Small cleanrooms, university labs and pilot lines bake photoresist on single silicon wafers, often on open hot plates. Drafts spoil the evenness of the bake, solvent vapour reaches the room, and hot metal lies within reach. They need a covered benchtop hot plate. The user lays a wafer on it with tweezers, covers it, sets temperature and time, and watches the bake without uncovering it.

A unit does about 50 bakes a day, 250 days a year, for seven years. The room's extraction draws about 2 l/min through a hose of 8 mm bore. Vapour must stay away from the heater and the electrics. Nothing may shed particles onto the wafer.

The maker is a small laboratory instrument builder who sells 300 a year. There is no money for moulds or dies, and one fitter builds each unit with hand tools.

| Need | Target or limit |
|---|---|
| Wafer | 150 mm diameter, 0.675 mm thick |
| Temperature | room to 300 °C |
| Evenness over the wafer at 300 °C | ±1 K |
| Room to 300 °C | 20 min at most |
| Mains | 220 V, 50 Hz, IEC 60320 C14 inlet, 1 kW at most |
| Controller failure | heating stops before 360 °C |
| Earth path | 0.1 ohm at most |
| Where the hand holds the cover | 60 °C at most, plate at 300 °C |
| Moving the cover | 15 N at most; it stays wherever it is left |
| Size, covered | 310 wide, 340 deep, 250 mm high |
| Mass | 10 kg at most, for one person to carry |
| Factory cost | 900 euros |

The designer's answer:

**What the brief demands**

A 150 mm wafer needs a heated face slightly larger than itself, so I take 160 mm square. Over a 275 K rise an aluminium plate of that size grows 160 × 23.6e-6 × 275 = 1.0 mm, so nothing may hold it rigidly. Fifty bakes a day for seven years is 87,500 openings. The worst cases are a full day at 300 °C, a relay that fails closed, and a hand pushing the open lid backwards.

**Decisions**

1. **The electrics go under the plate.** Beside it, a 200 mm head and a 96 mm control board already take 296 of the 310 mm. That leaves 14 mm for walls, shielding and air next to a tray at about 120 °C. Underneath, the console is 250 × 275 mm and 126 mm high on its feet, and the whole stands 219 mm high. Between console and tray are 27 mm: a 10.5 mm gap, a 1.5 mm steel shield and a 15 mm gap. A fan cools the console.

2. **The plate is 6061 aluminium, 15 mm thick.** It weighs 0.97 kg. Copper of the same size would weigh 3.2 kg and take the unit from 9.0 to about 11 kg, over the limit. The face is lapped and hard anodised.

3. **The heater is a flat foil.** A row of cartridge heaters follows two rims but not the other two, and the plate loses extra heat at all four. A 0.025 mm nickel-chromium foil follows them all. Its track runs in ten square loops. The five outside the lane of screws are two thirds of its length and give two thirds of the heat. At 62 ohm it draws 220²/62 = 780 W cold.

4. **The heater is clamped but free to slide.** Mica insulates the foil, and a 3 mm stainless plate presses the stack up with eight sprung screws of about 130 N each. The plate stands on four steatite bushes, also on sprung screws. Holes of 5.5 mm round M4 screws let everything grow. The deck round the plate leaves 1.25 mm a side, and the plate needs 0.5.

5. **A mica sheet parts vapour from heat.** The plate's top overhangs its body by 3 mm. A 0.3 mm mica sheet under the deck springs against this brim. Heater, leads and fibre insulation lie below it, to keep the board's fibres off the wafer. Air enters through a 6 mm hole at the front left of the lid and leaves at the rear right, so it crosses the wafer.

6. **The wafer is held by four pins.** They stand 2 mm proud round a 151.5 mm circle and stop it skating on the air under it. A notch at the front lets tweezers reach 7 mm under the edge, with the wafer's flat to the rear.

7. **The lid has both a spring and friction.** It weighs about 1.5 kg, 115 mm ahead of the hinge: 1.7 N m. Friction alone would have to match that, and lifting would then take 3.4 N m, or 18 N at a knob 190 mm from the axis. A spring alone does not balance the lid at every angle. So a torsion spring bears 0.9 N m of the shut lid, and two bronze washers give 1.2 N m of friction against the 0.8 left over. The lid opens to 105°, past centre.

8. **The knob sits on an arm at the side.** The front stays clear for tweezers and screen. The arm stands 12 mm off the lid on PEEK spacers, and its screws touch it only through PEEK washers.

9. **A second probe guards the first.** Solid-state relays tend to fail closed. A separate thermocouple holds in its own relay, which latches off at 320 °C without software.

10. **Cost and tooling settle the housings.** Milling the console from solid would start with 250 × 275 × 106 mm of aluminium, nearly 20 kg, which the 900 euros cannot carry. It is folded from 1.5 mm steel, and shield, deck and window ring use the same gauge. Tray and lid are milled, since castings would need patterns and still have to be milled at groove, ledge and ports.

11. **Outriggers carry the rear feet.** With these feet at the console's edge, a rearward push of about 17 N on the open knob would lift the front ones, hardly more than the 15 N allowed for moving the lid. So two aluminium bars, 25 × 5 mm, run back under the chassis and set the rear feet 60 mm further out. Now it takes 17 N + 88 N × 60 mm / 370 mm = 31 N. The rear feet are 15 mm high and the front ones 20, which makes up for the bars.

**Making**

- Cover, front panel, chassis: laser, fold, powder coat; panel and lead tube are welded to the cover first. Holes stay clear of bends.
- Shield, deck, backing plate, window ring: laser-cut blanks.
- Plate: mill, stress relieve, lap, hard anodise. All threads are blind from below.
- Tray, lid, bezel, arm, hinge block and fork: mill. Upright inside corners carry the cutter's radius.
- Pin, knob, posts, spacers: turn.
- Outriggers: saw from flat bar, drill, tap, anodise.
- Foil, mica, fibre board, gaskets, friction washers: laser, so they stay flat shapes.
- Bought: display, 24 V supply, relay, fan, probes, switch, inlet, steatite bushes, disc springs, rim gasket, feet.

**Assembly**

1. Foil, mica and terminal bushes come in bonded into one element. Press the pins into the plate, then add element, backing plate and probes.
2. Fit the hinge block to the tray, line the tray, lay in the mica seal, and mount the plate. Add earth post, deck and rim gasket.
3. The cover comes in welded and coated; fit bezel, display and switch.
4. Bolt the head on through posts, shield and spacers.
5. Screw outriggers and feet to the chassis, load it and fit it from below, wiring it as it closes.
6. Pin the lid standing open, where the spring is nearly slack. Tighten the hinge nuts until it stays at any angle.
7. Test earth and insulation, bake out, calibrate, trip the limiter.

**Check against the brief**

| Target | Verdict |
|---|---|
| Wafer | met: 0.75 mm play at each pin |
| Room to 300 °C range | to be tested |
| ±1 K | to be tested; estimate ±0.4 K, leaving out the notch |
| 20 min | to be tested; plate and backing take about 1,150 J/K × 275 K / 750 W = 7 min before losses |
| Mains, 1 kW | met: C14 inlet, 780 W heater and a 25 W supply |
| Off before 360 °C | to be tested; set at 320 °C |
| Earth 0.1 ohm | to be tested on each unit |
| 60 °C at the hand | to be tested; estimate 52 °C |
| Hot metal out of reach | missed: a hand can touch lid and tray at about 120 °C and the window at about 170 °C |
| 15 N, stays put | to be tested; (1.2 + 0.8) N m / 0.19 m = 11 N at both ends of travel, before the guard's weight |
| Size | to be checked with the guard on; 275 × 335 × 219 mm without it, with 31 mm of height left for the guard |
| Mass | to be weighed with the guard on; 9.0 kg without it, which leaves 1.0 kg for the guard |
| Extraction hose, 8 mm | met: barbed stub for that bore |
| Vapour kept from room, heater and electrics, nothing shed | to be tested |
| Seven years, 87,500 openings | to be tested |
| 900 euros | not costed; folded sheet, one common gauge and bought modules serve it |
| One fitter, hand tools | missed if he makes it all: the element is hot-pressed and the cover welded and coated, so both must come in finished |

Trade-offs I accept, save the rearward push and the notch, which stay open, and the first, whose guard and reworked spring and friction the model still lacks:

- Only the knob may be touched. Lid and tray reach about 120 °C and the window about 170 °C, so before release all three need an open-mesh guard that leaves the wafer in view, tested for how hot it and the window's gaskets get, and the heavier lid needs spring and friction worked out anew.
- A rearward push of about 31 N on the open knob still lifts the front feet, and a little less will do it once the lid bears its guard. The depth limit leaves the outriggers only 5 mm more, so the buyer must be asked whether the unit may be fixed to the bench.
- The opening lid needs about 410 mm of height and 372 mm of depth, and more with its guard.
- The rim gasket stops drafts but is not gas-tight, so resist must not be baked without extraction.
- The window shows the middle 118 mm of the wafer.
- The tweezer notch leaves a 14 × 7 mm patch of the wafer without contact. How much cooler it runs must be worked out and measured against the ±1 K, and the notch made smaller if it fails.
- Hinge friction depends on how the nuts are set and may need resetting as the washers wear.

design.py (build123d, millimetres) builds the pieces and their assembly, and ends with product, the parts list, where each made piece names the folder of its shop programs. Its other words: bodies: what moves as one, the first standing still; joins: how the copies of a body hold; joints: a tree, each at 0 in the pose drawn; holds_by: the pair that keeps a setting, or hand, or load; stops: copies that meet at the end of a range; springs: their two ends; order: each copy with the way it comes from, and how far; show: about six seconds of the product at work; yearly: how many are made in a year; spec: the ratings, loads, sizes and flows of such a product; harnesses: wires and cables with their ends, holds and runs, cut to length. Part 1 of 2:

FILE: design.py
"""Benchtop photoresist bake plate: 160 mm plate, 300 C, for wafers to 150 mm."""
from math import cos, radians, sin, tan

from build123d import *


CLEAR = {3: 3.4, 4: 4.5, 5: 5.5}  # clearance holes
CLINCH = {3: 4.2, 4: 5.4, 5: 6.4}  # holes for clinch nuts and standoffs
COUNTERSINK = 11.2  # countersink for ISO 10642 M5
NUT_H, WASHER_T, LOCK_T, LUG_T = 3.2, 0.8, 0.5, 0.8  # M4 nut, washer, lock washer, ring lug
DISCS, SPRING_H, EARTH_SPRING_H = 3, 0.48, 1.2  # as tightened; three discs in turn give 130 N half a turn past touching

# Console
SHEET, BEND_R = 1.5, 1.5
WIDTH, DEPTH, HEIGHT, SHOULDER_R, LIP, LEAN = 250, 275, 106, 20, 13, 33
FOOT_H, FOOT_SEAT, FRONT_FOOT, REAR_FOOT = 20, 5.6, (103, 22), (95, 322)  # the rear feet stand behind the console, against tipping
OUTRIGGER, OUTRIGGER_T, OUTRIGGER_R, OUTRIGGER_SCREWS = (25, 130), 5, 3, (216, 262)  # bars that carry the rear feet, which are shorter by OUTRIGGER_T
SWITCH_AT, SWITCH_CUT = (48, 43), (22.2, 28.8)  # 22 x 28.5; its snaps need 1.5, so the edge is masked on both faces
FLANGE_H, FRONT_FLANGE_H, FLANGE_GAP, WALL_GAP = 16, 10, 0.35, 0.5  # chassis, with room for bending and powder
SIDE_SCREWS = [(y, 9.5) for y in (45, 145, 245)]
REAR_FLANGE_W, BEND_RELIEF, REAR_SCREWS = 200, 2, [(x, HEIGHT - 9.5) for x in (-80, 0, 80)]  # the cover's flange holds the rear wall
INLET_AT, INLET_CUT = (88, 55), (27.5, 32)  # IEC 60320 C14 inlet with fuse; its snaps need 1.5, so the edge is masked inside
FAN_AT, FAN_PITCH, FAN_T, FAN_FLANGE = (20, 58), 50, 25, 4
VENT_W, VENT_L, VENT_PITCH, VENTS, VENT_Y = 4, 40, 8, 19, 45
TIE_SLOT, TIE_PITCH = (10, 3), 7  # pairs of slots for cable ties
TIES = [(110, 90, 90), (-20, 88, 0), (50, 88, 0)]  # x, y, direction
COVER_TIES = [(0, 149, 90), (-26, 175, 0)]  # inside the lead tube; they keep a pull off the terminals and probes
SUPPLY_AT, SUPPLY_PITCH, SUPPLY_WASHER = (86, 165), 55, 0.5  # its screws may enter 2 at most
SINK_AT, SINK_W, SINK_L, SINK_H, SINK_BASE = (22, 175), 70, 70, 28, 8  # relay's heat sink
FIN_T, FIN_PITCH, SINK_PITCH, RELAY_PITCH = 2, 9, 30, 47.6
CHASSIS_EARTH, COVER_EARTH = (72, 236), (60, 205)
BOARD_AT, BOARD, BOARD_T, BOARD_Z = (-67, 198), (96, 150), 1.6, 10
BOARD_HOLES = [(x, y) for x in (-43, 43) for y in (-67, 0, 67)]
USB_X, USB_UP, USB_CUT = -22, 5.5, (14, 13)  # USB type B socket on the board

# Bezel and display
BEZEL, BEZEL_T, BEZEL_R, BEZEL_CHAMFER = (200, 98), 8, 10, 5
SCREEN, BEVEL_W, BEVEL_ANGLE = (111, 63), 7, 30  # clears the active area of a 5 inch 16:9 panel, 110 x 62
SCREEN_R = 1.5  # the cutter's radius in the corners
BEZEL_SCREWS, BEZEL_THREAD = (170, 70), 6.2
DISPLAY, DISPLAY_T, DISPLAY_SEAT, DISPLAY_PLAY, DISPLAY_SCREWS, DISPLAY_POST = (121, 76), 8.2, 2.9, 1.5, (136, 66), 6
FOAM_T, FOAM_IN = 1, 0.5  # gasket between bezel and glass, squeezed by 30%

# Head
HEAD, HEAD_Y, HEAD_CHAMFER, TRAY_H, LID_H, LID_GAP = 200, 175, 3, 37, 27.5, 1.2
POSTS, POST_D, POST_H, SPACER_D, SPACER_H = (84, 144), 8, 15, 10, 10.5
SHIELD, SHIELD_CHAMFER = 194, 7
TUBE_D, TUBE_WALL, TUBE_PLAY, LEAD_HOLE, GROMMET_HOLE = 76, 1.5, 1, 50, 30  # earthed guard round the leads, clear of the hot tray
TRAY_EARTH, STRAP_X = (-22, 22), -42  # earth screws under the tray, and for the strap across the hinge
FLOOR, WELL, WELL_R, LEDGE, LEDGE_R, LEDGE_Z = 6, 180, 20, 184, 6, 32.5
SEAL, SEAL_R, GROOVE_W, GROOVE_H = 192, 10, 4.5, 3.2  # groove in the rim, along its middle line; its flanks grip the ring
SEAL_D, SEAL_BORE, SEAL_VENT = 5, 4, 1  # a hollow ring, so soft that the lid squeezes it with 5 N
PAD_T, STRIP_L, STRIP_H, STRIP_T, STRIP_TAB, LINER_PLAY = 8, 138, 26, 8, 120, 0.5  # insulation, clear of all that grows with the plate
DECK_T, DECK_SCREWS, DECK_THREAD, GROWTH, PLATE_SEAL_T = 1.5, 174, 7, 1.25, 0.3  # GROWTH: room round the plate
PLATE, PLATE_T, PLATE_R, PLATE_THREAD = 160, 15, 4, 12  # square wafer chuck for a 150 wafer
HEATER, BRIM_T = 154, 4  # the plate's top overhangs its heated body, and presses the plate seal
NOTCH_W, NOTCH_L, NOTCH_H, NOTCH_R = 14, 12, 2.5, 3.5  # tweezers reach 7 under the wafer
STOP_CIRCLE, STOP_D, STOP_L, STOP_PROUD, STOP_HOLE = 154.5, 3, 8, 2, 7.5  # four pins keep the wafer from skating
STOP_FIT = 0.02  # an undersize dowel reamer keeps the pins tight in the hot plate
BUSH_D, BUSH_H, MOUNT_HOLE = 10, 10, 5.5  # oversize holes let the hot plate grow

# Heater: a foil bonded between mica sheets, 62 ohm cold, 750 W at 220 V when hot; at 7 W/cm2 it runs 120 K over the plate at most
MICA_T, CARD_T, FOIL_T, BACKING_T = 0.5, 1.5, 0.025, 3
TRACK_W, TRACK_PITCH, RIM_PITCH, TRACK_TURN = 2.7, 4, 3.5, 3
LANE, LANE_W, SCREW_PITCH, CLUSTER = 50, 15, 34, 16  # screws stand in a square lane between the tracks
LOOPS = sorted(LANE + side * (LANE_W / 2 + k * pitch) for side, pitch in ((-1, TRACK_PITCH), (1, RIM_PITCH)) for k in range(5))
TERMINALS, PROBES, PLATE_EARTH = [(CLUSTER, CLUSTER / 2), (CLUSTER, -CLUSTER / 2)], [(0, 0), (-CLUSTER, 0)], (0, -CLUSTER)
TERMINAL_D, TERMINAL_BORE, TERMINAL_H, TERMINAL_PAD, TERMINAL_FLANGE = 8, 4, 10, 11, 1.4  # bushes in which the welded leads are cemented
PROBE_THREAD, PROBE_HOLE = 8, 11

# Lid
WINDOW, LID_POCKET, LID_POCKET_R, LID_TOP = 118, 174, 10, 8
PANE, PANE_T, PANE_SEAT, PANE_LIP, GASKET_T, COLLAR_T = 128, 3.8, 132, 1.5, 2, 3  # sponge gaskets, squeezed by a third
RING_D, RING_SCREWS, RING_THREAD, LID_THREAD = 150, 140, 6.2, 10.5
ARM_L, ARM_H, ARM_T, ARM_R, ARM_GAP, ARM_SPACER_D = 180, 20, 10, 2, 12, 12
ARM_SCREWS, KNOB_Y, KNOB_LOCK = (-12, 35, 82), -75, 12  # KNOB_LOCK: the set screw in the arm's end
ARM_HOLE, ARM_SINK_D, ARM_SINK, ARM_WASHER_T = 6.6, 12.5, 7, 2  # the screws touch the arm only through PEEK washers
PORT_D, PORT_PITCH, PORT_THREAD, PORT_BORE, PORT_AT, PORT_Z = 9.728, 0.907, 7, 6, 65, 10  # G1/8 exhaust, and an air inlet across from it
KNOB_D, KNOB_L, KNOB_CHAMFER, NECK_D, NECK_L = 25, 16, 1, 12, 10
STUD_L, RELIEF_D, RELIEF_L = 10, 4.6, 2  # the knob's M6 stud

# Hinge, measured from its axis
HINGE_OUT, KNUCKLE_R, OPENING, BORE = 15, 7, 105, 6
FORK_W, FORK_GAP, FORK_H, FORK_R, BLOCK_W = 66, 46, 23, 3, 45
TAIL, BLOCK_DROP, BLOCK_RISE, HINGE_PITCH, HINGE_SCREW_Z = 17, 24, 35, 20, 16
WIRE, COIL_R, COIL_PITCH, COILS, LEG, WIND = 2.2, 8, 2.6, 10.5, 14, 125  # the spring bears 0.9 N m of the shut lid's 1.7
SLOT_W, ARBOR_D, ARBOR_BORE, ARBOR_L = 31, 12.5, 6.2, 30
PIN_D, PIN_END, PIN_FLAT, JOURNAL = 5.95, 10, 2.2, 9  # M6 ends; flats key the pin to the block, and the washers to the pin
FRICTION_T, FRICTION_PLAY, HINGE_SPRING_H, HINGE_NUT_H = 1.5, 0.075, 0.82, 6  # the nuts set 530 N on each washer, 1.2 N m of friction

# Sizes that follow
FOLD = SHEET + BEND_R
SLOPE = (HEIGHT - LIP) / cos(radians(LEAN))
INNER = WIDTH - 2 * SHEET
FLOOR_W, FLOOR_FRONT, FLOOR_REAR = INNER - 2 * (FLANGE_GAP + FOLD), SHEET + WALL_GAP + FOLD, DEPTH - FOLD
COVER_REAR = DEPTH - SHEET - FLANGE_GAP - FOLD
DISPLAY_CUT = tuple(size + 2 * DISPLAY_PLAY for size in DISPLAY)
COIL_OUT = COIL_R + WIRE / 2
PIN_L = FORK_W + 2 * PIN_END
TOP_Z = FOOT_H + HEIGHT
TRAY_Z = TOP_Z + SPACER_H + SHEET + POST_H
TUBE_L = TRAY_Z - TOP_Z - TUBE_PLAY
BACKING_Z = TRAY_Z + FLOOR + BUSH_H
MICA_Z = BACKING_Z + BACKING_T
FOIL_Z = MICA_Z + MICA_T + CARD_T
PLATE_Z = FOIL_Z + FOIL_T + MICA_T
LID_Z = TRAY_Z + TRAY_H + LID_GAP
CEILING_Z = LID_Z + LID_H - LID_TOP
SQUEEZED = (LID_TOP - PANE_LIP - PANE_T) / 2

UP = (Align.CENTER, Align.CENTER, Align.MIN)
DOWN = (Align.CENTER, Align.CENTER, Align.MAX)
FACE = Plane(Location((0, 0, LIP), (90 - LEAN, 0, 0)) * Location((0, SLOPE / 2, 0)))  # middle of the sloping front


def corners(w, h):
    return [(i * w / 2, j * h / 2) for i in (-1, 1) for j in (-1, 1)]


def around(at, points):
    return [(at[0] + x, at[1] + y) for x, y in points]


def polar(r, angle):
    return r * cos(radians(angle)), r * sin(radians(angle))


FRONT_FEET, REAR_FEET = [[(i * x, y) for i in (-1, 1)] for x, y in (FRONT_FOOT, REAR_FOOT)]
OUTRIGGER_HOLES = [(x, y) for x, _ in REAR_FEET for y in OUTRIGGER_SCREWS]
MOUNTS, CLAMPS = corners(2 * LANE, 2 * LANE), corners(2 * LANE, SCREW_PITCH) + corners(SCREW_PITCH, 2 * LANE)
STOPS = [polar(STOP_CIRCLE / 2, 45 + 90 * k) for k in range(4)]
SUPPLY_HOLES = [(0, j * SUPPLY_PITCH / 2) for j in (-1, 1)]
RELAY_HOLES = [(0, j * RELAY_PITCH / 2) for j in (-1, 1)]
SINK_HOLES = [(i * SINK_PITCH / 2, 0) for i in (-1, 1)]
FAN_HOLES = corners(FAN_PITCH, FAN_PITCH)
DECK_HOLES = corners(DECK_SCREWS, DECK_SCREWS)
RING_HOLES = [polar(RING_SCREWS / 2, 60 * k) for k in range(6)]
HINGE_X = (-HINGE_PITCH / 2, HINGE_PITCH / 2)
CHEEKS, EARS = [i * (BLOCK_W + SLOT_W) / 4 for i in (-1, 1)], [i * (FORK_W + FORK_GAP) / 4 for i in (-1, 1)]


# ---- Console

def make_cover():
    with BuildPart() as form:
        with BuildSketch(Plane.XZ):
            Rectangle(WIDTH, HEIGHT, align=(Align.CENTER, Align.MIN))
            fillet(vertices().group_by(Axis.Y)[-1], SHOULDER_R)
        extrude(amount=-DEPTH)
        split(bisect_by=FACE, keep=Keep.BOTTOM)
    skin = [f for f in form.faces() if abs(f.normal_at().Y) < 0.01 and f.center().Z > LIP]
    with BuildPart() as cover:
        thicken(skin, -SHEET)
        with BuildSketch(Plane.XY.offset(HEIGHT)):
            with Locations((0, HEAD_Y)):
                Circle(GROMMET_HOLE / 2)
                with Locations(corners(*POSTS)):
                    Circle(CLEAR[4] / 2)
            with Locations(COVER_EARTH):
                Circle(2)
            with Locations([Location((x, y), turn) for x, y, turn in COVER_TIES]), GridLocations(0, TIE_PITCH, 1, 2):
                SlotOverall(*TIE_SLOT)
        extrude(amount=-SHEET, mode=Mode.SUBTRACT)
        with BuildSketch(Plane.YZ):
            with Locations(SIDE_SCREWS):
                Circle(CLEAR[4] / 2)
        extrude(amount=WIDTH, both=True, mode=Mode.SUBTRACT)
        with BuildSketch(Plane.YZ):
            with Locations(SWITCH_AT):
                Rectangle(*SWITCH_CUT)
        extrude(amount=WIDTH, mode=Mode.SUBTRACT)
        with BuildSketch(Plane.XY.offset(HEIGHT)), Locations((0, COVER_REAR)):
            Rectangle(REAR_FLANGE_W + 2 * BEND_RELIEF, FLANGE_H, align=(Align.CENTER, Align.MIN))
            with GridLocations(REAR_FLANGE_W + BEND_RELIEF, 0, 2, 1):
                SlotOverall(2 * BEND_RELIEF, BEND_RELIEF, rotation=90)
        extrude(amount=-SHEET, mode=Mode.SUBTRACT)
        with BuildSketch(Plane.XZ.offset(-COVER_REAR)), Locations((0, HEIGHT - SHEET / 2)):
            Rectangle(REAR_FLANGE_W, SHEET)
        revolve(axis=Axis((0, COVER_REAR, HEIGHT - FOLD), (-1, 0, 0)), revolution_arc=90)
        with BuildSketch(Plane.XZ.offset(-COVER_REAR - FOLD)):
            with Locations((0, HEIGHT - FOLD)):
                Rectangle(REAR_FLANGE_W, FLANGE_H - FOLD, align=(Align.CENTER, Align.MAX))
            with Locations(REAR_SCREWS):
                Circle(CLINCH[4] / 2, mode=Mode.SUBTRACT)
        extrude(amount=SHEET)
    return cover.part


def make_front_panel():
    """Stands flush in the cover's mouth; the seam is TIG welded and dressed."""
    c = cos(radians(LEAN))
    setback = FOLD * tan(radians(LEAN / 2))
    across, along = SHOULDER_R - SHEET, SHOULDER_R / c - SHEET * c  # the shoulders, cut on the slope
    shoulder = SLOPE / 2 - SHOULDER_R / c
    with BuildPart() as panel:
        with BuildSketch(FACE):
            with Locations((0, shoulder)):
                Rectangle(INNER, SLOPE / 2 + shoulder - setback, align=(Align.CENTER, Align.MAX))
                Rectangle(INNER - 2 * across, 2 * along)
                with GridLocations(INNER - 2 * across, 0, 2, 1):
                    Ellipse(across, along)
            Rectangle(*DISPLAY_CUT, mode=Mode.SUBTRACT)
            with Locations(corners(*BEZEL_SCREWS)):
                Circle(CLEAR[3] / 2, mode=Mode.SUBTRACT)
            with Locations(corners(*DISPLAY_SCREWS)):
                Circle(CLINCH[3] / 2, mode=Mode.SUBTRACT)
        extrude(amount=-SHEET)
        lip = Box(INNER, SHEET, LIP - setback, align=(Align.CENTER, Align.MIN, Align.MIN))
        revolve(lip.faces().sort_by(Axis.Z)[-1], Axis((0, FOLD, LIP - setback), (-1, 0, 0)), LEAN)
    return panel.part


def make_chassis():
    """Floor and rear wall in one, with flanges at the front and sides"""
    length, middle = FLOOR_REAR - FLOOR_FRONT, (FLOOR_REAR + FLOOR_FRONT) / 2
    low = (Align.CENTER, Align.MIN)
    with BuildPart() as chassis:
        with Locations((0, middle)):
            Box(FLOOR_W, length, SHEET, align=UP)
        for rim in chassis.faces().filter_by(Axis.Z, reverse=True):
            revolve(rim, Axis(rim.center() + (0, 0, FOLD - SHEET / 2), rim.normal_at().cross(Vector(0, 0, 1))), 90)
        with BuildSketch(Plane.YZ.offset(-FLOOR_W / 2 - FOLD), Plane.YZ.offset(FLOOR_W / 2 + BEND_R)):
            with Locations((middle, FOLD)):
                Rectangle(length, FLANGE_H - FOLD, align=low)
            with Locations(SIDE_SCREWS):
                Circle(CLINCH[4] / 2, mode=Mode.SUBTRACT)
        extrude(amount=SHEET)
        with BuildSketch(Plane.XZ.offset(BEND_R - FLOOR_FRONT)):
            with Locations((0, FOLD)):
                Rectangle(FLOOR_W, FRONT_FLANGE_H - FOLD, align=low)
        extrude(amount=SHEET)
        with BuildSketch(Plane.XZ.offset(SHEET - DEPTH)):
            with Locations((0, FOLD)):
                Rectangle(INNER - 2 * WALL_GAP, HEIGHT - SHEET - WALL_GAP - FOLD, align=low)
            fillet(vertices().group_by(Axis.Y)[-1], SHOULDER_R - SHEET - WALL_GAP)
            with Locations(INLET_AT):
                Rectangle(*INLET_CUT, mode=Mode.SUBTRACT)
            with Locations((BOARD_AT[0] + USB_X, BOARD_Z + BOARD_T + USB_UP)):
                Rectangle(*USB_CUT, mode=Mode.SUBTRACT)
            with Locations(around(FAN_AT, FAN_HOLES) + REAR_SCREWS):
                Circle(CLEAR[4] / 2, mode=Mode.SUBTRACT)
            for k, slot in enumerate((26, 44, 52, 56, 52, 44, 26), -3):  # fan grille
                with Locations((FAN_AT[0], FAN_AT[1] + k * VENT_PITCH)):
                    SlotOverall(slot, VENT_W + 1, mode=Mode.SUBTRACT)
        extrude(amount=-SHEET)
        with BuildSketch():
            for d, places in ((CLINCH[5], FRONT_FEET + OUTRIGGER_HOLES), (CLINCH[3], around(BOARD_AT, BOARD_HOLES)), (4, [CHASSIS_EARTH]),
                              (CLEAR[3], around(SUPPLY_AT, SUPPLY_HOLES)), (CLEAR[4], around(SINK_AT, SINK_HOLES))):
                with Locations(places):
                    Circle(d / 2)
            with Locations((0, VENT_Y)), GridLocations(VENT_PITCH, 0, VENTS, 1):
                SlotOverall(VENT_L, VENT_W, rotation=90)
            with Locations([Location((x, y), turn) for x, y, turn in TIES]), GridLocations(0, TIE_PITCH, 1, 2):
                SlotOverall(*TIE_SLOT)
        extrude(amount=SHEET, mode=Mode.SUBTRACT)
    return chassis.part


def make_outrigger():
    """Lies under the chassis, and a foot is screwed to its rear end."""
    with BuildPart() as outrigger:
        with BuildSketch():
            with Locations((0, OUTRIGGER[0] / 2)):
                RectangleRounded(*OUTRIGGER, OUTRIGGER_R, align=(Align.CENTER, Align.MAX))
            with Locations([(0, y - REAR_FOOT[1]) for y in OUTRIGGER_SCREWS]):
                Circle(CLEAR[5] / 2, mode=Mode.SUBTRACT)
            Circle(2.5, mode=Mode.SUBTRACT)
        extrude(amount=-OUTRIGGER_T)
    return outrigger.part


def make_bezel():
    with BuildPart() as bezel:
        with BuildSketch():
            RectangleRounded(*BEZEL, BEZEL_R)
        extrude(amount=BEZEL_T)
        chamfer(bezel.edges().group_by(Axis.Z)[-1], BEZEL_CHAMFER)
        with BuildSketch(Plane.XY.offset(BEZEL_T)):
            Rectangle(SCREEN[0] + 2 * BEVEL_W, SCREEN[1] + 2 * BEVEL_W)
        extrude(amount=-BEZEL_T, taper=90 - BEVEL_ANGLE, mode=Mode.SUBTRACT)
        with BuildSketch():
            RectangleRounded(*SCREEN, SCREEN_R)
        extrude(amount=BEZEL_T, mode=Mode.SUBTRACT)
        with BuildSketch():
            RectangleRounded(*DISPLAY_CUT, 3 * DISPLAY_PLAY)
        extrude(amount=DISPLAY_SEAT, mode=Mode.SUBTRACT)
        with Locations(corners(*BEZEL_SCREWS)):
            Cylinder(1.5, BEZEL_THREAD, align=UP, mode=Mode.SUBTRACT)
    return bezel.part


def make_display_gasket():
    with BuildPart() as gasket:
        Box(*DISPLAY, FOAM_T, align=UP)
        Box(SCREEN[0] + 2 * FOAM_IN, SCREEN[1] + 2 * FOAM_IN, FOAM_T, align=UP, mode=Mode.SUBTRACT)
    return gasket.part


def make_heat_sink():
    with BuildPart() as sink:
        with BuildSketch(Plane.XZ):
            Rectangle(SINK_W, SINK_BASE, align=(Align.CENTER, Align.MIN))
            with GridLocations(SINK_W - FIN_T - FIN_PITCH, 0, 2, 1), GridLocations(FIN_PITCH, 0, 2, 1):
                Rectangle(FIN_T, SINK_H, align=(Align.CENTER, Align.MIN))
        extrude(amount=SINK_L / 2, both=True)
        with Locations(RELAY_HOLES + SINK_HOLES):
            Hole(2)
    return sink.part


def make_control_board():
    with BuildPart() as board:
        Box(*BOARD, BOARD_T, align=UP)
        with Locations(BOARD_HOLES):
            Hole(1.6)
    return board.part


# ---- Head

def sleeve(outside, bore, length):
    with BuildPart() as ring:
        Cylinder(outside / 2, length, align=UP)
        Hole(bore / 2)
    return ring.part


def make_spacer():
    return sleeve(SPACER_D, CLEAR[4], SPACER_H)


def make_post():
    return sleeve(POST_D, CLEAR[4], POST_H)


def make_lead_tube():
    return sleeve(TUBE_D, TUBE_D - 2 * TUBE_WALL, TUBE_L)


def make_terminal_bush():
    """Its flange is shut in above the backing plate, which so takes a pull on the lead."""
    with BuildPart() as bush:
        Cylinder(TERMINAL_PAD / 2, TERMINAL_FLANGE, align=UP)
        Cylinder(TERMINAL_D / 2, TERMINAL_H, align=DOWN)
        Hole(TERMINAL_BORE / 2)
    return bush.part


def make_heat_shield():
    with BuildPart() as shield:
        Box(SHIELD, SHIELD, SHEET, align=UP)
        chamfer(shield.edges().filter_by(Axis.Z), SHIELD_CHAMFER)
        Hole(TUBE_D / 2 + TUBE_PLAY)
        with Locations(corners(*POSTS)):
            Hole(CLEAR[4] / 2)
    return shield.part


def make_tray():
    with BuildPart() as tray:
        Box(HEAD, HEAD, TRAY_H, align=UP)
        chamfer(tray.edges().filter_by(Axis.Z), HEAD_CHAMFER)
        for size, radius, z in ((WELL, WELL_R, FLOOR), (LEDGE, LEDGE_R, LEDGE_Z)):
            with BuildSketch(Plane.XY.offset(z)):
                RectangleRounded(size, size, radius)
            extrude(amount=TRAY_H, mode=Mode.SUBTRACT)
        with BuildSketch(Plane.XY.offset(TRAY_H)):
            RectangleRounded(SEAL + GROOVE_W, SEAL + GROOVE_W, SEAL_R + GROOVE_W / 2)
            RectangleRounded(SEAL - GROOVE_W, SEAL - GROOVE_W, SEAL_R - GROOVE_W / 2, mode=Mode.SUBTRACT)
        extrude(amount=-GROOVE_H, mode=Mode.SUBTRACT)
        Hole(LEAD_HOLE / 2)
        with Locations(MOUNTS):
            Hole(MOUNT_HOLE / 2)
        with Locations(corners(*POSTS) + [TRAY_EARTH]):
            Hole(2)
        with Locations([(x, y, LEDGE_Z) for x, y in DECK_HOLES]):
            Hole(1.5, DECK_THREAD)
        with Locations(Plane.XZ), Locations([(x, TRAY_H + LID_GAP - HINGE_SCREW_Z) for x in HINGE_X]):
            Cylinder(2.5, HEAD, align=DOWN, mode=Mode.SUBTRACT)
        with Locations(Plane.XZ), Locations((STRAP_X, TRAY_H + LID_GAP - HINGE_SCREW_Z)):
            Cylinder(2, HEAD, align=DOWN, mode=Mode.SUBTRACT)
    return tray.part


def make_insulation_pad():
    with BuildPart() as pad:
        with BuildSketch():
            RectangleRounded(WELL - LINER_PLAY, WELL - LINER_PLAY, WELL_R)
            Circle(LEAD_HOLE / 2 - 1, mode=Mode.SUBTRACT)  # a socket reaches the probes and the earth screw
            with Locations(MOUNTS + CLAMPS):
                Circle(BUSH_D / 2 + LINER_PLAY, mode=Mode.SUBTRACT)
            with Locations(corners(*POSTS) + [TRAY_EARTH]):
                Circle(POST_D / 2, mode=Mode.SUBTRACT)
            with PolarLocations(WELL / 2, 4):  # notches that hold the strips against the walls
                Rectangle(2 * STRIP_T + LINER_PLAY, STRIP_TAB + LINER_PLAY, mode=Mode.SUBTRACT)
        extrude(amount=PAD_T)
    return pad.part


def make_insulation_strip():
    """Its tab stands in the pad's notch, and its shoulders keep the pad down."""
    with BuildPart() as strip:
        Box(STRIP_TAB, STRIP_H, STRIP_T, align=UP)
        with Locations((0, PAD_T / 2)):
            Box(STRIP_L, STRIP_H - PAD_T, STRIP_T, align=UP)
    return strip.part


def surround(size, thickness):
    with BuildPart() as frame:
        with BuildSketch():
            RectangleRounded(LEDGE - LINER_PLAY, LEDGE - LINER_PLAY, LEDGE_R)
            RectangleRounded(size + 2 * GROWTH, size + 2 * GROWTH, PLATE_R + GROWTH, mode=Mode.SUBTRACT)
            with Locations(DECK_HOLES):
                Circle(CLEAR[3] / 2, mode=Mode.SUBTRACT)
        extrude(amount=thickness)
    return frame.part


def make_deck():
    return surround(PLATE, DECK_T)


def make_plate_seal():
    """Lies under the deck and springs against the plate's brim: it shuts heater, insulation and leads off from the chamber."""
    return surround(HEATER, PLATE_SEAL_T)


def make_hot_plate():
    with BuildPart() as plate:
        for size, thickness in ((HEATER, PLATE_T), (PLATE, BRIM_T)):
            with BuildSketch(Plane.XY.offset(PLATE_T)):
                RectangleRounded(size, size, PLATE_R)
            extrude(amount=-thickness)
        with BuildSketch(Plane.XY.offset(PLATE_T)), Locations((0, -PLATE / 2)):
            RectangleRounded(NOTCH_W, 2 * NOTCH_L, NOTCH_R)
        extrude(amount=-NOTCH_H, mode=Mode.SUBTRACT)
        with Locations([(x, y, PLATE_T) for x, y in STOPS]):
            Hole((STOP_D - STOP_FIT) / 2, STOP_HOLE)
        with Locations(MOUNTS + CLAMPS + [PLATE_EARTH]):
            Cylinder(2, PLATE_THREAD, align=UP, mode=Mode.SUBTRACT)
        with Locations(PROBES):
            Cylinder(3, PLATE_THREAD, align=UP, mode=Mode.SUBTRACT)
    return plate.part


def heater_layer(thickness, bush=None):
    with BuildPart() as layer:
        with BuildSketch():
            RectangleRounded(HEATER, HEATER, PLATE_R)
            with Locations(MOUNTS + CLAMPS):
                Circle(MOUNT_HOLE / 2, mode=Mode.SUBTRACT)
            with Locations(PROBES + [PLATE_EARTH]):
                Circle(PROBE_HOLE / 2, mode=Mode.SUBTRACT)
            if bush:
                with Locations(TERMINALS):
                    Circle((bush + LINER_PLAY) / 2, mode=Mode.SUBTRACT)
        extrude(amount=thickness)
    return layer.part


def make_top_mica():
    return heater_layer(MICA_T)


def make_mica_card():
    return heater_layer(CARD_T, TERMINAL_PAD)


def make_bottom_mica():
    return heater_layer(MICA_T, TERMINAL_D)


def make_backing_plate():
    return heater_layer(BACKING_T, TERMINAL_D)


def make_heater_foil():
    """One track from pad to pad, in mirrored half squares; those outside the lane give the four rims two thirds of the heat."""
    way = [TERMINALS[0]]
    for k, r in enumerate(LOOPS):
        x = r * (-1) ** k
        way += [(x, way[-1][1]), (x, r), (-x, r), (-x, TRACK_TURN if r < LOOPS[-1] else 0)]
    with BuildPart() as foil:
        with BuildSketch():
            for (x0, y0), (x1, y1) in zip(way, way[1:]):
                with Locations(((x0 + x1) / 2, (y0 + y1) / 2)):
                    Rectangle(abs(x1 - x0) + TRACK_W, abs(y1 - y0) + TRACK_W)
            with Locations(TERMINALS[0]):
                Rectangle(TERMINAL_PAD, TERMINAL_PAD)
            mirror(about=Plane.XZ)
        extrude(amount=FOIL_T)
    return foil.part


# ---- Lid and hinge

def make_lid():
    with BuildPart() as lid:
        Box(HEAD, HEAD, LID_H, align=UP)
        chamfer(lid.edges().filter_by(Axis.Z), HEAD_CHAMFER)
        with BuildSketch():
            RectangleRounded(LID_POCKET, LID_POCKET, LID_POCKET_R)
        extrude(amount=LID_H - LID_TOP, mode=Mode.SUBTRACT)
        Cylinder(PANE_SEAT / 2, LID_H - PANE_LIP, align=UP, mode=Mode.SUBTRACT)
        Hole(WINDOW / 2)
        with Locations([(x, y, LID_H - LID_TOP) for x, y in RING_HOLES]):
            Cylinder(1.5, RING_THREAD, align=UP, mode=Mode.SUBTRACT)
        with Locations(Plane.YZ.offset(HEAD / 2)), Locations([(y, LID_H / 2) for y in ARM_SCREWS]):
            Hole(2.5, LID_THREAD)
        with Locations(Plane.ZX.offset(HEAD / 2)), Locations([(HINGE_SCREW_Z, x) for x in HINGE_X]):
            Hole(2.5, LID_THREAD)
        with Locations(Plane.ZX.offset(HEAD / 2)), Locations((HINGE_SCREW_Z, STRAP_X)):
            Hole(2, LID_THREAD)
        with Locations(Plane.ZX.offset(HEAD / 2)), Locations((PORT_Z, PORT_AT)):
            Hole(PORT_D / 2, HEAD - LID_POCKET)
        with Locations(Plane.ZY.offset(HEAD / 2)), Locations((PORT_Z, -PORT_AT)):
            Hole(PORT_BORE / 2, HEAD - LID_POCKET)
    return lid.part


def make_window():
    with BuildPart() as pane:
        Cylinder(PANE / 2, PANE_T, align=UP)
    return pane.part


def make_window_gasket():
    return sleeve(PANE_SEAT - 1, WINDOW, GASKET_T)


def make_window_collar():
    """Keeps the pane's edge off the metal"""
    return sleeve(PANE_SEAT, PANE, COLLAR_T)


def make_window_ring():
    with BuildPart() as ring:
        add(sleeve(RING_D, WINDOW, SHEET))
        with Locations(RING_HOLES):
            Hole(CLEAR[3] / 2)
    return ring.part


def make_arm():
    with BuildPart() as arm:
        with BuildSketch():
            RectangleRounded(ARM_L, ARM_H, ARM_R)
        extrude(amount=ARM_T)
        with Locations([(x, 0, ARM_T) for x in ARM_SCREWS]):
            CounterBoreHole(ARM_HOLE / 2, ARM_SINK_D / 2, ARM_SINK)
        with Locations((KNOB_Y, 0, ARM_T / 2)):
            Hole(3)
            Cylinder(2, ARM_L, rotation=(0, -90, 0), align=UP, mode=Mode.SUBTRACT)
    return arm.part


def make_arm_spacer():
    """Breaks the heat path from the lid to the knob."""
    return sleeve(ARM_SPACER_D, CLEAR[5], ARM_GAP)


def make_knob():
    with BuildPart() as knob:
        with Locations((0, 0, NECK_L)):
            Cylinder(KNOB_D / 2, KNOB_L, align=UP)
        chamfer(knob.edges().filter_by(GeomType.CIRCLE), KNOB_CHAMFER)
        Cylinder(NECK_D / 2, NECK_L, align=UP)
        Cylinder(RELIEF_D / 2, RELIEF_L, align=DOWN)
        with Locations((0, 0, -RELIEF_L)):
            Cylinder(3, STUD_L - RELIEF_L, align=DOWN)
        chamfer(knob.edges().sort_by(Axis.Z)[0], KNOB_CHAMFER)
    return knob.part


def tangent(angle, y):
    """The point at y on the line that touches the knuckle at this angle."""
    return y, (KNUCKLE_R - y * cos(radians(angle))) / sin(radians(angle))


def apex(first, second):
    """Where two such lines meet."""
    return polar(KNUCKLE_R / cos(radians(first - second) / 2), (first + second) / 2)


def make_hinge_block():
    """The sloping tail stops the fork's bridge, past centre. The spring lies between the cheeks."""
    front, stop = 90 + BLOCK_RISE, 180 - OPENING
    with BuildPart() as block:
        with BuildSketch(Plane.YZ):
            Polygon((-HINGE_OUT, -BLOCK_DROP), (TAIL, -BLOCK_DROP), tangent(stop, TAIL), apex(front, stop), tangent(front, -HINGE_OUT), align=None)
            fillet(vertices().sort_by(Axis.Y)[-1], KNUCKLE_R)
            Circle(BORE / 2, mode=Mode.SUBTRACT)
        extrude(amount=BLOCK_W / 2, both=True)
        Box(SLOT_W, 3 * TAIL, 2 * COIL_OUT, mode=Mode.SUBTRACT)
        with Locations([(x, 0) for x in CHEEKS]):
            Cylinder(2, BLOCK_DROP, align=DOWN, mode=Mode.SUBTRACT)
        with Locations(Plane.ZX.offset(TAIL)), Locations([(-HINGE_SCREW_Z, x) for x in HINGE_X]):
            CounterSinkHole(CLEAR[5] / 2, COUNTERSINK / 2, counter_sink_angle=90)
    return block.part


def make_hinge_fork():
    low, high = COIL_OUT, FORK_H  # the bridge bears on the spring's upper leg
    under, rear = -135, 20  # where the ears' flanks leave the knuckle
    with BuildPart() as fork:
        with BuildSketch(Plane.YZ):
            Polygon((-HINGE_OUT, high), tangent(under, -HINGE_OUT), apex(under, rear), tangent(90 - rear, high)[::-1], align=None)
            fillet(vertices().sort_by(Axis.Y)[0], KNUCKLE_R)
            Circle(BORE / 2, mode=Mode.SUBTRACT)
        extrude(amount=FORK_W / 2, both=True)
        Box(FORK_GAP, 2 * KNUCKLE_R, 2 * high, mode=Mode.SUBTRACT)
        with BuildSketch(Plane.XZ):
            with Locations((0, low)):
                RectangleRounded(FORK_GAP, high, FORK_R, align=(Align.CENTER, Align.MAX))
        extrude(amount=HINGE_OUT, both=True, mode=Mode.SUBTRACT)
        with Locations(Plane.ZX.offset(-KNUCKLE_R)), Locations([(HINGE_SCREW_Z, x) for x in HINGE_X]):
            CounterSinkHole(CLEAR[5] / 2, COUNTERSINK / 2, counter_sink_angle=90)
    return fork.part


def make_hinge_pin():
    with BuildPart() as pin:
        Cylinder(PIN_D / 2, PIN_L)
        split(bisect_by=Plane.YZ.offset(PIN_FLAT), keep=Keep.BOTTOM)
        with Locations([(0, 0, z) for z in EARS]):
            Cylinder(PIN_D / 2, JOURNAL)
    return pin.part


def make_friction_washer():
    with BuildPart() as washer:
        Cylinder(KNUCKLE_R, FRICTION_T, align=UP)
        with BuildSketch():
            Circle(PIN_D / 2 + FRICTION_PLAY)
            split(bisect_by=Plane.YZ.offset(PIN_FLAT + FRICTION_PLAY), keep=Keep.BOTTOM)
        extrude(amount=FRICTION_T, mode=Mode.SUBTRACT)
    return washer.part


def make_spring_arbor():
    return sleeve(ARBOR_D, ARBOR_BORE, ARBOR_L)


def make_lid_spring():
    """Winds tighter as the lid shuts."""
    half = Helix(COIL_PITCH, COIL_PITCH / 2, COIL_R).edge()
    coil = Wire([Pos(Z=k * COIL_PITCH / 2) * Rot(Z=180 * k) * half for k in range(int(2 * COILS))])
    with BuildPart() as spring:
        with BuildSketch(Plane.XZ), Locations((COIL_R, 0)):
            Circle(WIRE / 2)
        sweep(path=coil, is_frenet=True)
        extrude(spring.faces().filter_by(Plane.XZ), LEG)
    return spring.part


# ---- Bought parts

HEADS = {"ISO4762": {4: (7, 4), 5: (8.5, 5)}, "ISO7380": {3: (5.7, 1.65), 4: (7.6, 2.2), 5: (9.5, 2.75)}, "ISO10642": {5: (COUNTERSINK, 3.1)}}


def make_screw(standard, d, length):
    across, high = HEADS[standard][d]
    with BuildPart() as screw:
        if standard == "ISO10642":
            Cone(d / 2, across / 2, high, align=DOWN)
        else:
            Cylinder(across / 2, high, align=UP)
            fillet(screw.edges().sort_by(Axis.Z)[-1], high * (0.8 if standard == "ISO7380" else 0.1))
        Cylinder(d / 2, length, align=DOWN)
        with BuildSketch(screw.faces().sort_by(Axis.Z)[-1]):
            RegularPolygon(0.36 * d, 6)
        extrude(amount=-0.6 * high, mode=Mode.SUBTRACT)
    return screw.part


def make_set_screw(length):
    with BuildPart() as screw:
        Cylinder(2, length, align=DOWN)
        chamfer(screw.edges().sort_by(Axis.Z)[0], 0.5)
        with BuildSketch():
            RegularPolygon(1, 6, major_radius=False)
        extrude(amount=-2.5, mode=Mode.SUBTRACT)
    return screw.part


def make_nut(high=NUT_H, d=4, flats=7):
    with BuildPart() as nut:
        with BuildSketch():
            RegularPolygon(flats / 2, 6, major_radius=False)
        extrude(amount=high)
        Hole(d / 2)
    return nut.part


def make_clinch_nut(d, across):
    with BuildPart() as nut:
        Cylinder(across / 2, 2, align=UP)
        Cylinder(CLINCH[d] / 2, 0.9, align=DOWN)
        Hole(d / 2)
    return nut.part


def make_stud(length):
    with BuildPart() as stud:
        Cylinder(2, length, align=UP)
    return stud.part


def make_stop_pin():
    with BuildPart() as pin:
        Cylinder(STOP_D / 2, STOP_L, align=UP)
        chamfer(pin.edges().filter_by(GeomType.CIRCLE), 0.3)
    return pin.part


def make_disc_spring(outside, bore, thickness, cone):
    with BuildPart() as disc:
        with BuildSketch(Plane.XZ):
            Polygon((outside / 2, 0), (outside / 2, thickness), (bore / 2, cone + thickness), (bore / 2, cone), align=None)
        revolve(axis=Axis.Z)
    return disc.part


def make_exhaust_stub():
    with BuildPart() as stub:
        with BuildSketch():
            RegularPolygon(7, 6, major_radius=False)
        extrude(amount=5)
        Cylinder(PORT_D / 2, PORT_THREAD, align=DOWN)
        Cylinder(4, 9, align=UP)
        with Locations([(0, 0, 9 + 4.5 * k) for k in range(4)]):
            Cone(4.5, 3.9, 4.5, align=UP)
        Hole(PORT_BORE / 2)
    return stub.part


def make_foot(high=FOOT_H):
    with BuildPart() as foot:
        Cone(10.5, 12.5, high, align=DOWN)
        fillet(foot.edges().sort_by(Axis.Z)[0], 2)
        Hole(2.65)
        with Locations((0, 0, -FOOT_SEAT)):
            Cylinder(5.5, high, align=DOWN, mode=Mode.SUBTRACT)
    return foot.part


def make_grommet():
    with BuildPart() as grommet:
        with Locations((0, 0, 1), (0, 0, -SHEET - 1)):
            Cylinder(GROMMET_HOLE / 2 + 3, 2)
        Cylinder(GROMMET_HOLE / 2, SHEET, align=DOWN)
        Hole(GROMMET_HOLE / 2 - 3)
    return grommet.part


def make_rim_gasket():
    """Stretched by 3%, more than it outgrows the hot tray. A vent keeps it from swelling."""
    path = RectangleRounded(SEAL, SEAL, SEAL_R).wire()
    with BuildPart() as gasket:
        with BuildSketch(Plane(path @ 0, z_dir=path % 0)):
            Circle(SEAL_D / 2)
            Circle(SEAL_BORE / 2, mode=Mode.SUBTRACT)
        sweep(path=path)
        with Locations(Plane.ZX.offset(SEAL / 2)):
            Cylinder(SEAL_VENT / 2, SEAL_D, align=UP, mode=Mode.SUBTRACT)
    return gasket.part


PROBE_TAIL = 16


def make_probe():
    with BuildPart() as probe:
        with BuildSketch():
            RegularPolygon(4, 6, major_radius=False)
        extrude(amount=-9)
        Cylinder(3, PROBE_THREAD, align=UP)
        Cylinder(2.5, PROBE_TAIL, align=DOWN)
    return probe.part


DISPLAY_SOCKET = (-40, 10, -DISPLAY_POST - BOARD_T - 7)


def make_display():
    with BuildPart() as display:
        with Locations((0, 0, -DISPLAY_POST)):
            Box(*DISPLAY, DISPLAY_T, align=UP)
            Box(DISPLAY_SCREWS[0] + 8, DISPLAY[1], BOARD_T, align=DOWN)
        with Locations(DISPLAY_SOCKET):
            Box(12.5, 6, 7, align=UP)
        with Locations(corners(*DISPLAY_SCREWS)):
            Hole(1.6)
    return display.part


SWITCH_TABS, ROCKER_PIVOT, ROCKER_TILT = [(x, y, -17) for x in (0, 10) for y in (-5.5, 5.5)], (0, 0, 1.1), 8


def make_switch():
    with BuildPart() as switch:
        Box(31, 25, 2.2, align=UP)
        chamfer(switch.edges().group_by(Axis.Z)[-1], 0.5)
        Box(28.2, 21.7, 17, align=DOWN)
        with BuildSketch(Plane.XZ):  # side guards
            Polygon((-15, 2), (15, 2), (0, 6.5), align=None)
        extrude(amount=12, both=True)
        with BuildSketch(Plane.XZ):  # snap wedges
            Polygon((14, -SHEET), (14, -11), (14.85, -SHEET - 0.1), align=None)
            mirror(about=Plane.YZ)
        extrude(amount=5, both=True)
        Box(26.2, 20.3, 12, mode=Mode.SUBTRACT)
        with Locations(ROCKER_PIVOT):
            Cylinder(0.65, 21.2, rotation=(90, 0, 0), mode=Mode.SUBTRACT)
        with Locations(SWITCH_TABS):
            Box(0.8, 6.3, 9, align=DOWN)
    return switch.part


def make_rocker():
    with BuildPart() as rocker:
        with BuildSketch(Plane.XZ):
            Polygon((-12.5, -2), (12.5, -2), (12.5, 3), (0, 7), (-12.5, 3), align=None)
        extrude(amount=10, both=True)
        Cylinder(0.6, 21.1, rotation=(90, 0, 0))
    return rocker.part


INLET_TABS = [(-7, 3, -24), (7, 3, -24), (0, 7, -24)]


def make_inlet():
    with BuildPart() as inlet:
        Box(31, 36, 3, align=UP)
        Box(27.1, 31.6, 24, align=DOWN)
        fillet(inlet.edges().filter_by(Axis.Z), 2)
        with BuildSketch(Plane.XY.offset(3)):
            Polygon((-12.3, -3.3), (12.3, -3.3), (12.3, 8.3), (7.3, 13.3), (-7.3, 13.3), (-12.3, 8.3), align=None)
        extrude(amount=-16.5, mode=Mode.SUBTRACT)
        with BuildSketch(Plane.XY.offset(3)), Locations((0, -10.2)):  # fuse drawer
            Rectangle(24, 8)
            Rectangle(23, 7, mode=Mode.SUBTRACT)
        extrude(amount=-1.5, mode=Mode.SUBTRACT)
        with BuildSketch(Plane.XZ):  # snaps
            Polygon((13.25, -SHEET - 0.1), (13.25, -8.5), (14.5, -SHEET - 0.1), align=None)
            mirror(about=Plane.YZ)
        extrude(amount=4, both=True)
        with Locations(INLET_TABS):
            Box(2, 4, 25.5, align=UP)
            Box(0.8, 6.3, 8, align=DOWN)
    return inlet.part


SUPPLY_SCREWS = [(-18.7 + 7.62 * k, -32, 15) for k in range(5)]  # +24 V, 0 V, earth, N, L


def make_supply():
    with BuildPart() as supply:
        Box(51, 78, 15, align=UP)
        with Locations((0, 7)):
            Box(51, 64, 28, align=UP)
        with Locations((0, 7, 28)), GridLocations(8, 8, 4, 6):
            Hole(2.5, 1)
        with Locations(SUPPLY_SCREWS):
            Cylinder(2.7, 2.5, align=UP)
        with Locations(SUPPLY_HOLES):
            Cylinder(1.5, 3, align=UP, mode=Mode.SUBTRACT)
    return supply.part


RELAY_SCREWS = [(x, y, 15) for y in (-24.3, 24.3) for x in (-12.7, 12.7)]  # load 1, 2; control +, -


def make_relay():
    with BuildPart() as relay:
        Box(45, 60, 23, align=UP)
        fillet(relay.edges().filter_by(Axis.Z), 2)
        with Locations(RELAY_HOLES):
            Hole(CLEAR[4] / 2)
            with Locations((0, 0, 3)):
                Box(10, 13, 20, align=UP, mode=Mode.SUBTRACT)
        with Locations(RELAY_SCREWS):
            Box(11, 13, 8, align=UP, mode=Mode.SUBTRACT)
            Cylinder(3.5, 2.8, align=UP)
    return relay.part


def make_fan():
    with BuildPart() as fan:
        with BuildSketch(Plane.XY, Plane.XY.offset(FAN_T - FAN_FLANGE)):
            RectangleRounded(60, 60, 4)
        extrude(amount=FAN_FLANGE)
        Cylinder(29.8, FAN_T, align=UP)
        Hole(28.5)
        Cylinder(15.5, 3, align=UP)
        with PolarLocations(22, 3, -90):
            Box(15, 3.8, 3, align=UP)
        with Locations(FAN_HOLES):
            Hole(2.15)
    return fan.part


def make_fan_rotor():
    with BuildPart() as rotor:
        with Locations((0, 0, 14)):
            Cylinder(15.5, 21)
            with PolarLocations(20, 7):
                Box(13, 18, 1, rotation=(50, 0, 0))
    return rotor.part


def make_wafer():
    """SEMI M1, 150 mm, with its 57.5 flat."""
    with BuildPart() as wafer:
        Cylinder(75, 0.675, align=UP)
        split(bisect_by=Plane.XZ.offset(69.3), keep=Keep.BOTTOM)
    return wafer.part


# ---- Places

FLIP = Rotation(180, 0, 0)
CONSOLE = Location((0, 0, FOOT_H))
PANEL = CONSOLE * FACE.location
HINGE = Location((0, HEAD_Y + HEAD / 2 + HINGE_OUT, LID_Z))
PIN_ENDS = [HINGE * Rot(Z=turn) * Rot(Y=90) for turn in (0, 180)]
ARM = Location((HEAD / 2 + ARM_GAP, HEAD_Y, LID_Z + LID_H / 2)) * Plane.YZ.location
SWITCH = CONSOLE * Location((WIDTH / 2, *SWITCH_AT), (0, 90, 0))
INLET = CONSOLE * Location((INLET_AT[0], DEPTH, INLET_AT[1]), (-90, 0, 180))
FAN = CONSOLE * Location((FAN_AT[0], DEPTH - SHEET, FAN_AT[1]), (90, 0, -90))
SIDES = [CONSOLE * Location((i * WIDTH / 2, y, z), (0, i * 90, 0)) for i in (-1, 1) for y, z in SIDE_SCREWS]
REARS = [CONSOLE * Location((x, DEPTH, z), (-90, 0, 0)) for x, z in REAR_SCREWS]
SUPPLY = CONSOLE * Location((*SUPPLY_AT, SHEET))
RELAY = CONSOLE * Location((*SINK_AT, SHEET + SINK_BASE))
EARTHS = [CONSOLE * Location(CHASSIS_EARTH), CONSOLE * Location((*COVER_EARTH, HEIGHT)) * FLIP]
EARTH_STEP = LUG_T + LOCK_T + NUT_H  # each lug has a lock washer and a nut of its own
EARTH_LUGS = [at * Pos(Z=SHEET + LUG_T + k * EARTH_STEP) for at in EARTHS for k in range(3)]


def head(z, at=(0, 0)):
    return Location((at[0], HEAD_Y + at[1], z))


def stacked(z, places):
    """Disc springs under a face, every second one turned over."""
    return [head(z - k * SPRING_H, at) * (Pos(Z=-SPRING_H) if k % 2 else FLIP) for k in range(DISCS) for at in places]


PLATE_LUG = head(PLATE_Z - POST_H, PLATE_EARTH) * FLIP  # its post bears on a bare patch of the plate, clear of the mica
BONDS = [head(TRAY_Z, TRAY_EARTH) * FLIP, *[HINGE * Location((STRAP_X, -HINGE_OUT, k * HINGE_SCREW_Z), (-90, 0, 0)) for k in (-1, 1)]]


if __name__ == "__main__":
    small_screw, case_screw, nut, spring = make_screw("ISO7380", 3, 6), make_screw("ISO7380", 4, 8), make_nut(), make_disc_spring(8, 4.2, 0.4, 0.2)
    lock_washer = sleeve(8, 4.3, LOCK_T)
    assembly = Compound(children=[
        CONSOLE * make_cover(),  # Cover-1
        CONSOLE * make_front_panel(),  # Front panel-1
        PANEL * make_bezel(),  # Bezel-1
        *[PANEL * Pos(x, y, -SHEET) * FLIP * small_screw for x, y in corners(*BEZEL_SCREWS)],  # Bezel screw
        *[PANEL * Pos(x, y) * FLIP * sleeve(CLINCH[3], 3, DISPLAY_POST) for x, y in corners(*DISPLAY_SCREWS)],  # Display standoff
        PANEL * Pos(Z=DISPLAY_SEAT - FOAM_T) * make_display_gasket(),  # Display gasket-1
        PANEL * make_display(),  # Display-1
        *[PANEL * Pos(x, y, -DISPLAY_POST - BOARD_T) * FLIP * small_screw for x, y in corners(*DISPLAY_SCREWS)],  # Display screw
        SWITCH * make_switch(),  # Switch-1
        SWITCH * Location(ROCKER_PIVOT, (0, -ROCKER_TILT, 0)) * make_rocker(),  # Rocker-1
        head(TOP_Z) * make_grommet(),  # Grommet-1
        CONSOLE * make_chassis(),  # Chassis-1
        *[at * Pos(Z=-2 * SHEET - FLANGE_GAP) * FLIP * make_clinch_nut(4, 7.9) for at in SIDES],  # Side nut
        *[at * case_screw for at in SIDES],  # Side screw
        *[at * Pos(Z=-2 * SHEET - FLANGE_GAP) * FLIP * make_clinch_nut(4, 7.9) for at in REARS],  # Rear nut
        *[at * case_screw for at in REARS],  # Rear screw
        *[CONSOLE * Pos(x, y, SHEET) * make_clinch_nut(5, 8.7) for x, y in FRONT_FEET + OUTRIGGER_HOLES],  # Foot nut
        *[CONSOLE * Pos(x, y) * make_outrigger() for x, y in REAR_FEET],  # Outrigger
        *[CONSOLE * Pos(x, y, -OUTRIGGER_T) * FLIP * make_screw("ISO7380", 5, 10) for x, y in OUTRIGGER_HOLES],  # Outrigger screw
        *[CONSOLE * Pos(x, y) * make_foot() for x, y in FRONT_FEET],  # Foot
        *[CONSOLE * Pos(x, y, -OUTRIGGER_T) * make_foot(FOOT_H - OUTRIGGER_T) for x, y in REAR_FEET],  # Rear foot
        *[CONSOLE * Pos(x, y, -FOOT_SEAT) * FLIP * make_screw("ISO7380", 5, 10) for x, y in FRONT_FEET],  # Foot screw
        *[CONSOLE * Pos(x, y, -OUTRIGGER_T - FOOT_SEAT) * FLIP * make_screw("ISO7380", 5, 10) for x, y in REAR_FEET],  # Foot screw
        *[at * make_stud(16) for at in EARTHS],  # Earth stud
        *[at * lock_washer for at in EARTH_LUGS],  # Lock washer
        *[at * Pos(Z=LOCK_T) * nut for at in EARTH_LUGS],  # Earth nut
        INLET * make_inlet(),  # Inlet-1
        SUPPLY * make_supply(),  # Power supply-1
        *[SUPPLY * Pos(x, y, -SHEET) * FLIP * sleeve(7, 3.2, SUPPLY_WASHER) for x, y in SUPPLY_HOLES],  # Supply washer
        *[SUPPLY * Pos(x, y, -SHEET - SUPPLY_WASHER) * FLIP * make_screw("ISO7380", 3, 4) for x, y in SUPPLY_HOLES],  # Supply screw
        RELAY * Pos(Z=-SINK_BASE) * make_heat_sink(),  # Heat sink-1
        *[CONSOLE * Pos(x, y) * FLIP * case_screw for x, y in around(SINK_AT, SINK_HOLES)],  # Sink screw
        RELAY * make_relay(),  # Solid state relay-1
        *[RELAY * Pos(x, y, 3) * make_screw("ISO7380", 4, 10) for x, y in RELAY_HOLES],  # Relay screw
        FAN * make_fan(),  # Fan-1
        FAN * make_fan_rotor(),  # Fan rotor-1
        *[FAN * Pos(x, y, -SHEET) * FLIP * make_screw("ISO7380", 4, 12) for x, y in FAN_HOLES],  # Fan screw
        *[FAN * Pos(x, y, FAN_FLANGE) * make_nut(5) for x, y in FAN_HOLES],  # Fan nut
        *[CONSOLE * Pos(x, y) * sleeve(CLINCH[3], 3, BOARD_Z) for x, y in around(BOARD_AT, BOARD_HOLES)],  # Board standoff
        CONSOLE * Pos(*BOARD_AT, BOARD_Z) * make_control_board(),  # Control board-1
        *[CONSOLE * Pos(x, y, BOARD_Z + BOARD_T) * small_screw for x, y in around(BOARD_AT, BOARD_HOLES)],  # Board screw
        *[head(TOP_Z, at) * make_spacer() for at in corners(*POSTS)],  # Spacer
        head(TOP_Z + SPACER_H) * make_heat_shield(),  # Heat shield-1
        *[head(TRAY_Z - POST_H, at) * make_post() for at in corners(*POSTS)],  # Post
        *[head(TOP_Z - SHEET - WASHER_T, at) * sleeve(9, 4.3, WASHER_T) for at in corners(*POSTS)],  # Post washer
        *[head(TOP_Z - SHEET - WASHER_T, at) * FLIP * make_screw("ISO4762", 4, 35) for at in corners(*POSTS)],  # Post screw
        head(TOP_Z) * make_lead_tube(),  # Lead tube-1
        head(TRAY_Z) * make_tray(),  # Tray-1
        head(TRAY_Z + TRAY_H - GROOVE_H + SEAL_D / 2) * make_rim_gasket(),  # Rim gasket-1
        head(TRAY_Z + FLOOR) * make_insulation_pad(),  # Insulation pad-1
        *[head(TRAY_Z + FLOOR + STRIP_H / 2) * Rot(Z=90 * k) * Location((0, WELL / 2, 0), (90, 0, 0)) * make_insulation_strip() for k in range(4)],  # Insulation strip
        head(TRAY_Z + LEDGE_Z) * make_plate_seal(),  # Plate seal-1
        head(TRAY_Z + LEDGE_Z + PLATE_SEAL_T) * make_deck(),  # Deck-1
        *[head(TRAY_Z + LEDGE_Z + PLATE_SEAL_T + DECK_T, at) * small_screw for at in DECK_HOLES],  # Deck screw
        head(PLATE_Z) * make_hot_plate(),  # Hot plate-1
        *[head(PLATE_Z + PLATE_T + STOP_PROUD - STOP_L, at) * make_stop_pin() for at in STOPS],  # Stop pin
        head(PLATE_Z - MICA_T) * make_top_mica(),  # Top mica-1
        head(FOIL_Z) * make_heater_foil(),  # Heater foil-1
        head(FOIL_Z - CARD_T) * make_mica_card(),  # Mica card-1
        head(MICA_Z) * make_bottom_mica(),  # Bottom mica-1
        head(BACKING_Z) * make_backing_plate(),  # Backing plate-1
        *[at * spring for at in stacked(BACKING_Z, CLAMPS)],  # Clamp spring
        *[head(BACKING_Z - DISCS * SPRING_H, at) * FLIP * make_screw("ISO4762", 4, 16) for at in CLAMPS],  # Clamp screw
        *[head(FOIL_Z - CARD_T, at) * make_terminal_bush() for at in TERMINALS],  # Terminal bush
        *[head(BACKING_Z - BUSH_H, at) * sleeve(BUSH_D, CLEAR[4], BUSH_H) for at in MOUNTS],  # Ceramic bush
        *[at * spring for at in stacked(TRAY_Z, MOUNTS)],  # Mount spring
        *[head(TRAY_Z - DISCS * SPRING_H, at) * FLIP * make_screw("ISO4762", 4, 30) for at in MOUNTS],  # Mount screw
        PLATE_LUG * FLIP * make_post(),  # Post-5
        PLATE_LUG * Pos(Z=LUG_T) * make_disc_spring(9, 4.3, 1, 0.3),  # Earth spring-1
        PLATE_LUG * Pos(Z=LUG_T + EARTH_SPRING_H) * make_screw("ISO4762", 4, 25),  # Earth screw-1
        head(PLATE_Z, PROBES[0]) * make_probe(),  # Control probe-1
        head(PLATE_Z, PROBES[1]) * make_probe(),  # Limit probe-1
        head(PLATE_Z + PLATE_T) * Rot(Z=180) * make_wafer(),  # Wafer-1
        head(LID_Z) * make_lid(),  # Lid-1

        head(LID_Z + PORT_Z, (PORT_AT, HEAD / 2)) * Rot(X=-90) * make_exhaust_stub(),  # Exhaust stub-1
        head(CEILING_Z + SQUEEZED) * make_window(),  # Window-1
        *[head(CEILING_Z + (SQUEEZED - GASKET_T) / 2 + k * (SQUEEZED + PANE_T)) * make_window_gasket() for k in (0, 1)],  # Window gasket
        head(CEILING_Z + (SQUEEZED + GASKET_T) / 2) * make_window_collar(),  # Window collar-1
        head(CEILING_Z - SHEET) * make_window_ring(),  # Window ring-1
        *[head(CEILING_Z - SHEET, at) * FLIP * small_screw for at in RING_HOLES],  # Ring screw
        ARM * make_arm(),  # Arm-1
        *[ARM * Pos(x, 0, -ARM_GAP) * make_arm_spacer() for x in ARM_SCREWS],  # Arm spacer
        *[ARM * Pos(x, 0, ARM_T - ARM_SINK) * sleeve(ARM_SPACER_D, 5.3, ARM_WASHER_T) for x in ARM_SCREWS],  # Arm washer
        *[ARM * Pos(x, 0, ARM_T - ARM_SINK + ARM_WASHER_T) * make_screw("ISO4762", 5, 25) for x in ARM_SCREWS],  # Arm screw
        ARM * Location((-ARM_L / 2, 0, ARM_T / 2), (0, -90, 0)) * make_set_screw(KNOB_LOCK),  # Knob screw-1
        ARM * Pos(KNOB_Y, 0, ARM_T) * make_knob(),  # Knob-1
        HINGE * make_hinge_block(),  # Hinge block-1
        *[HINGE * Location((x, TAIL, -HINGE_SCREW_Z), (-90, 0, 0)) * make_screw("ISO10642", 5, 40) for x in HINGE_X],  # Block screw
        HINGE * make_hinge_fork(),  # Hinge fork-1
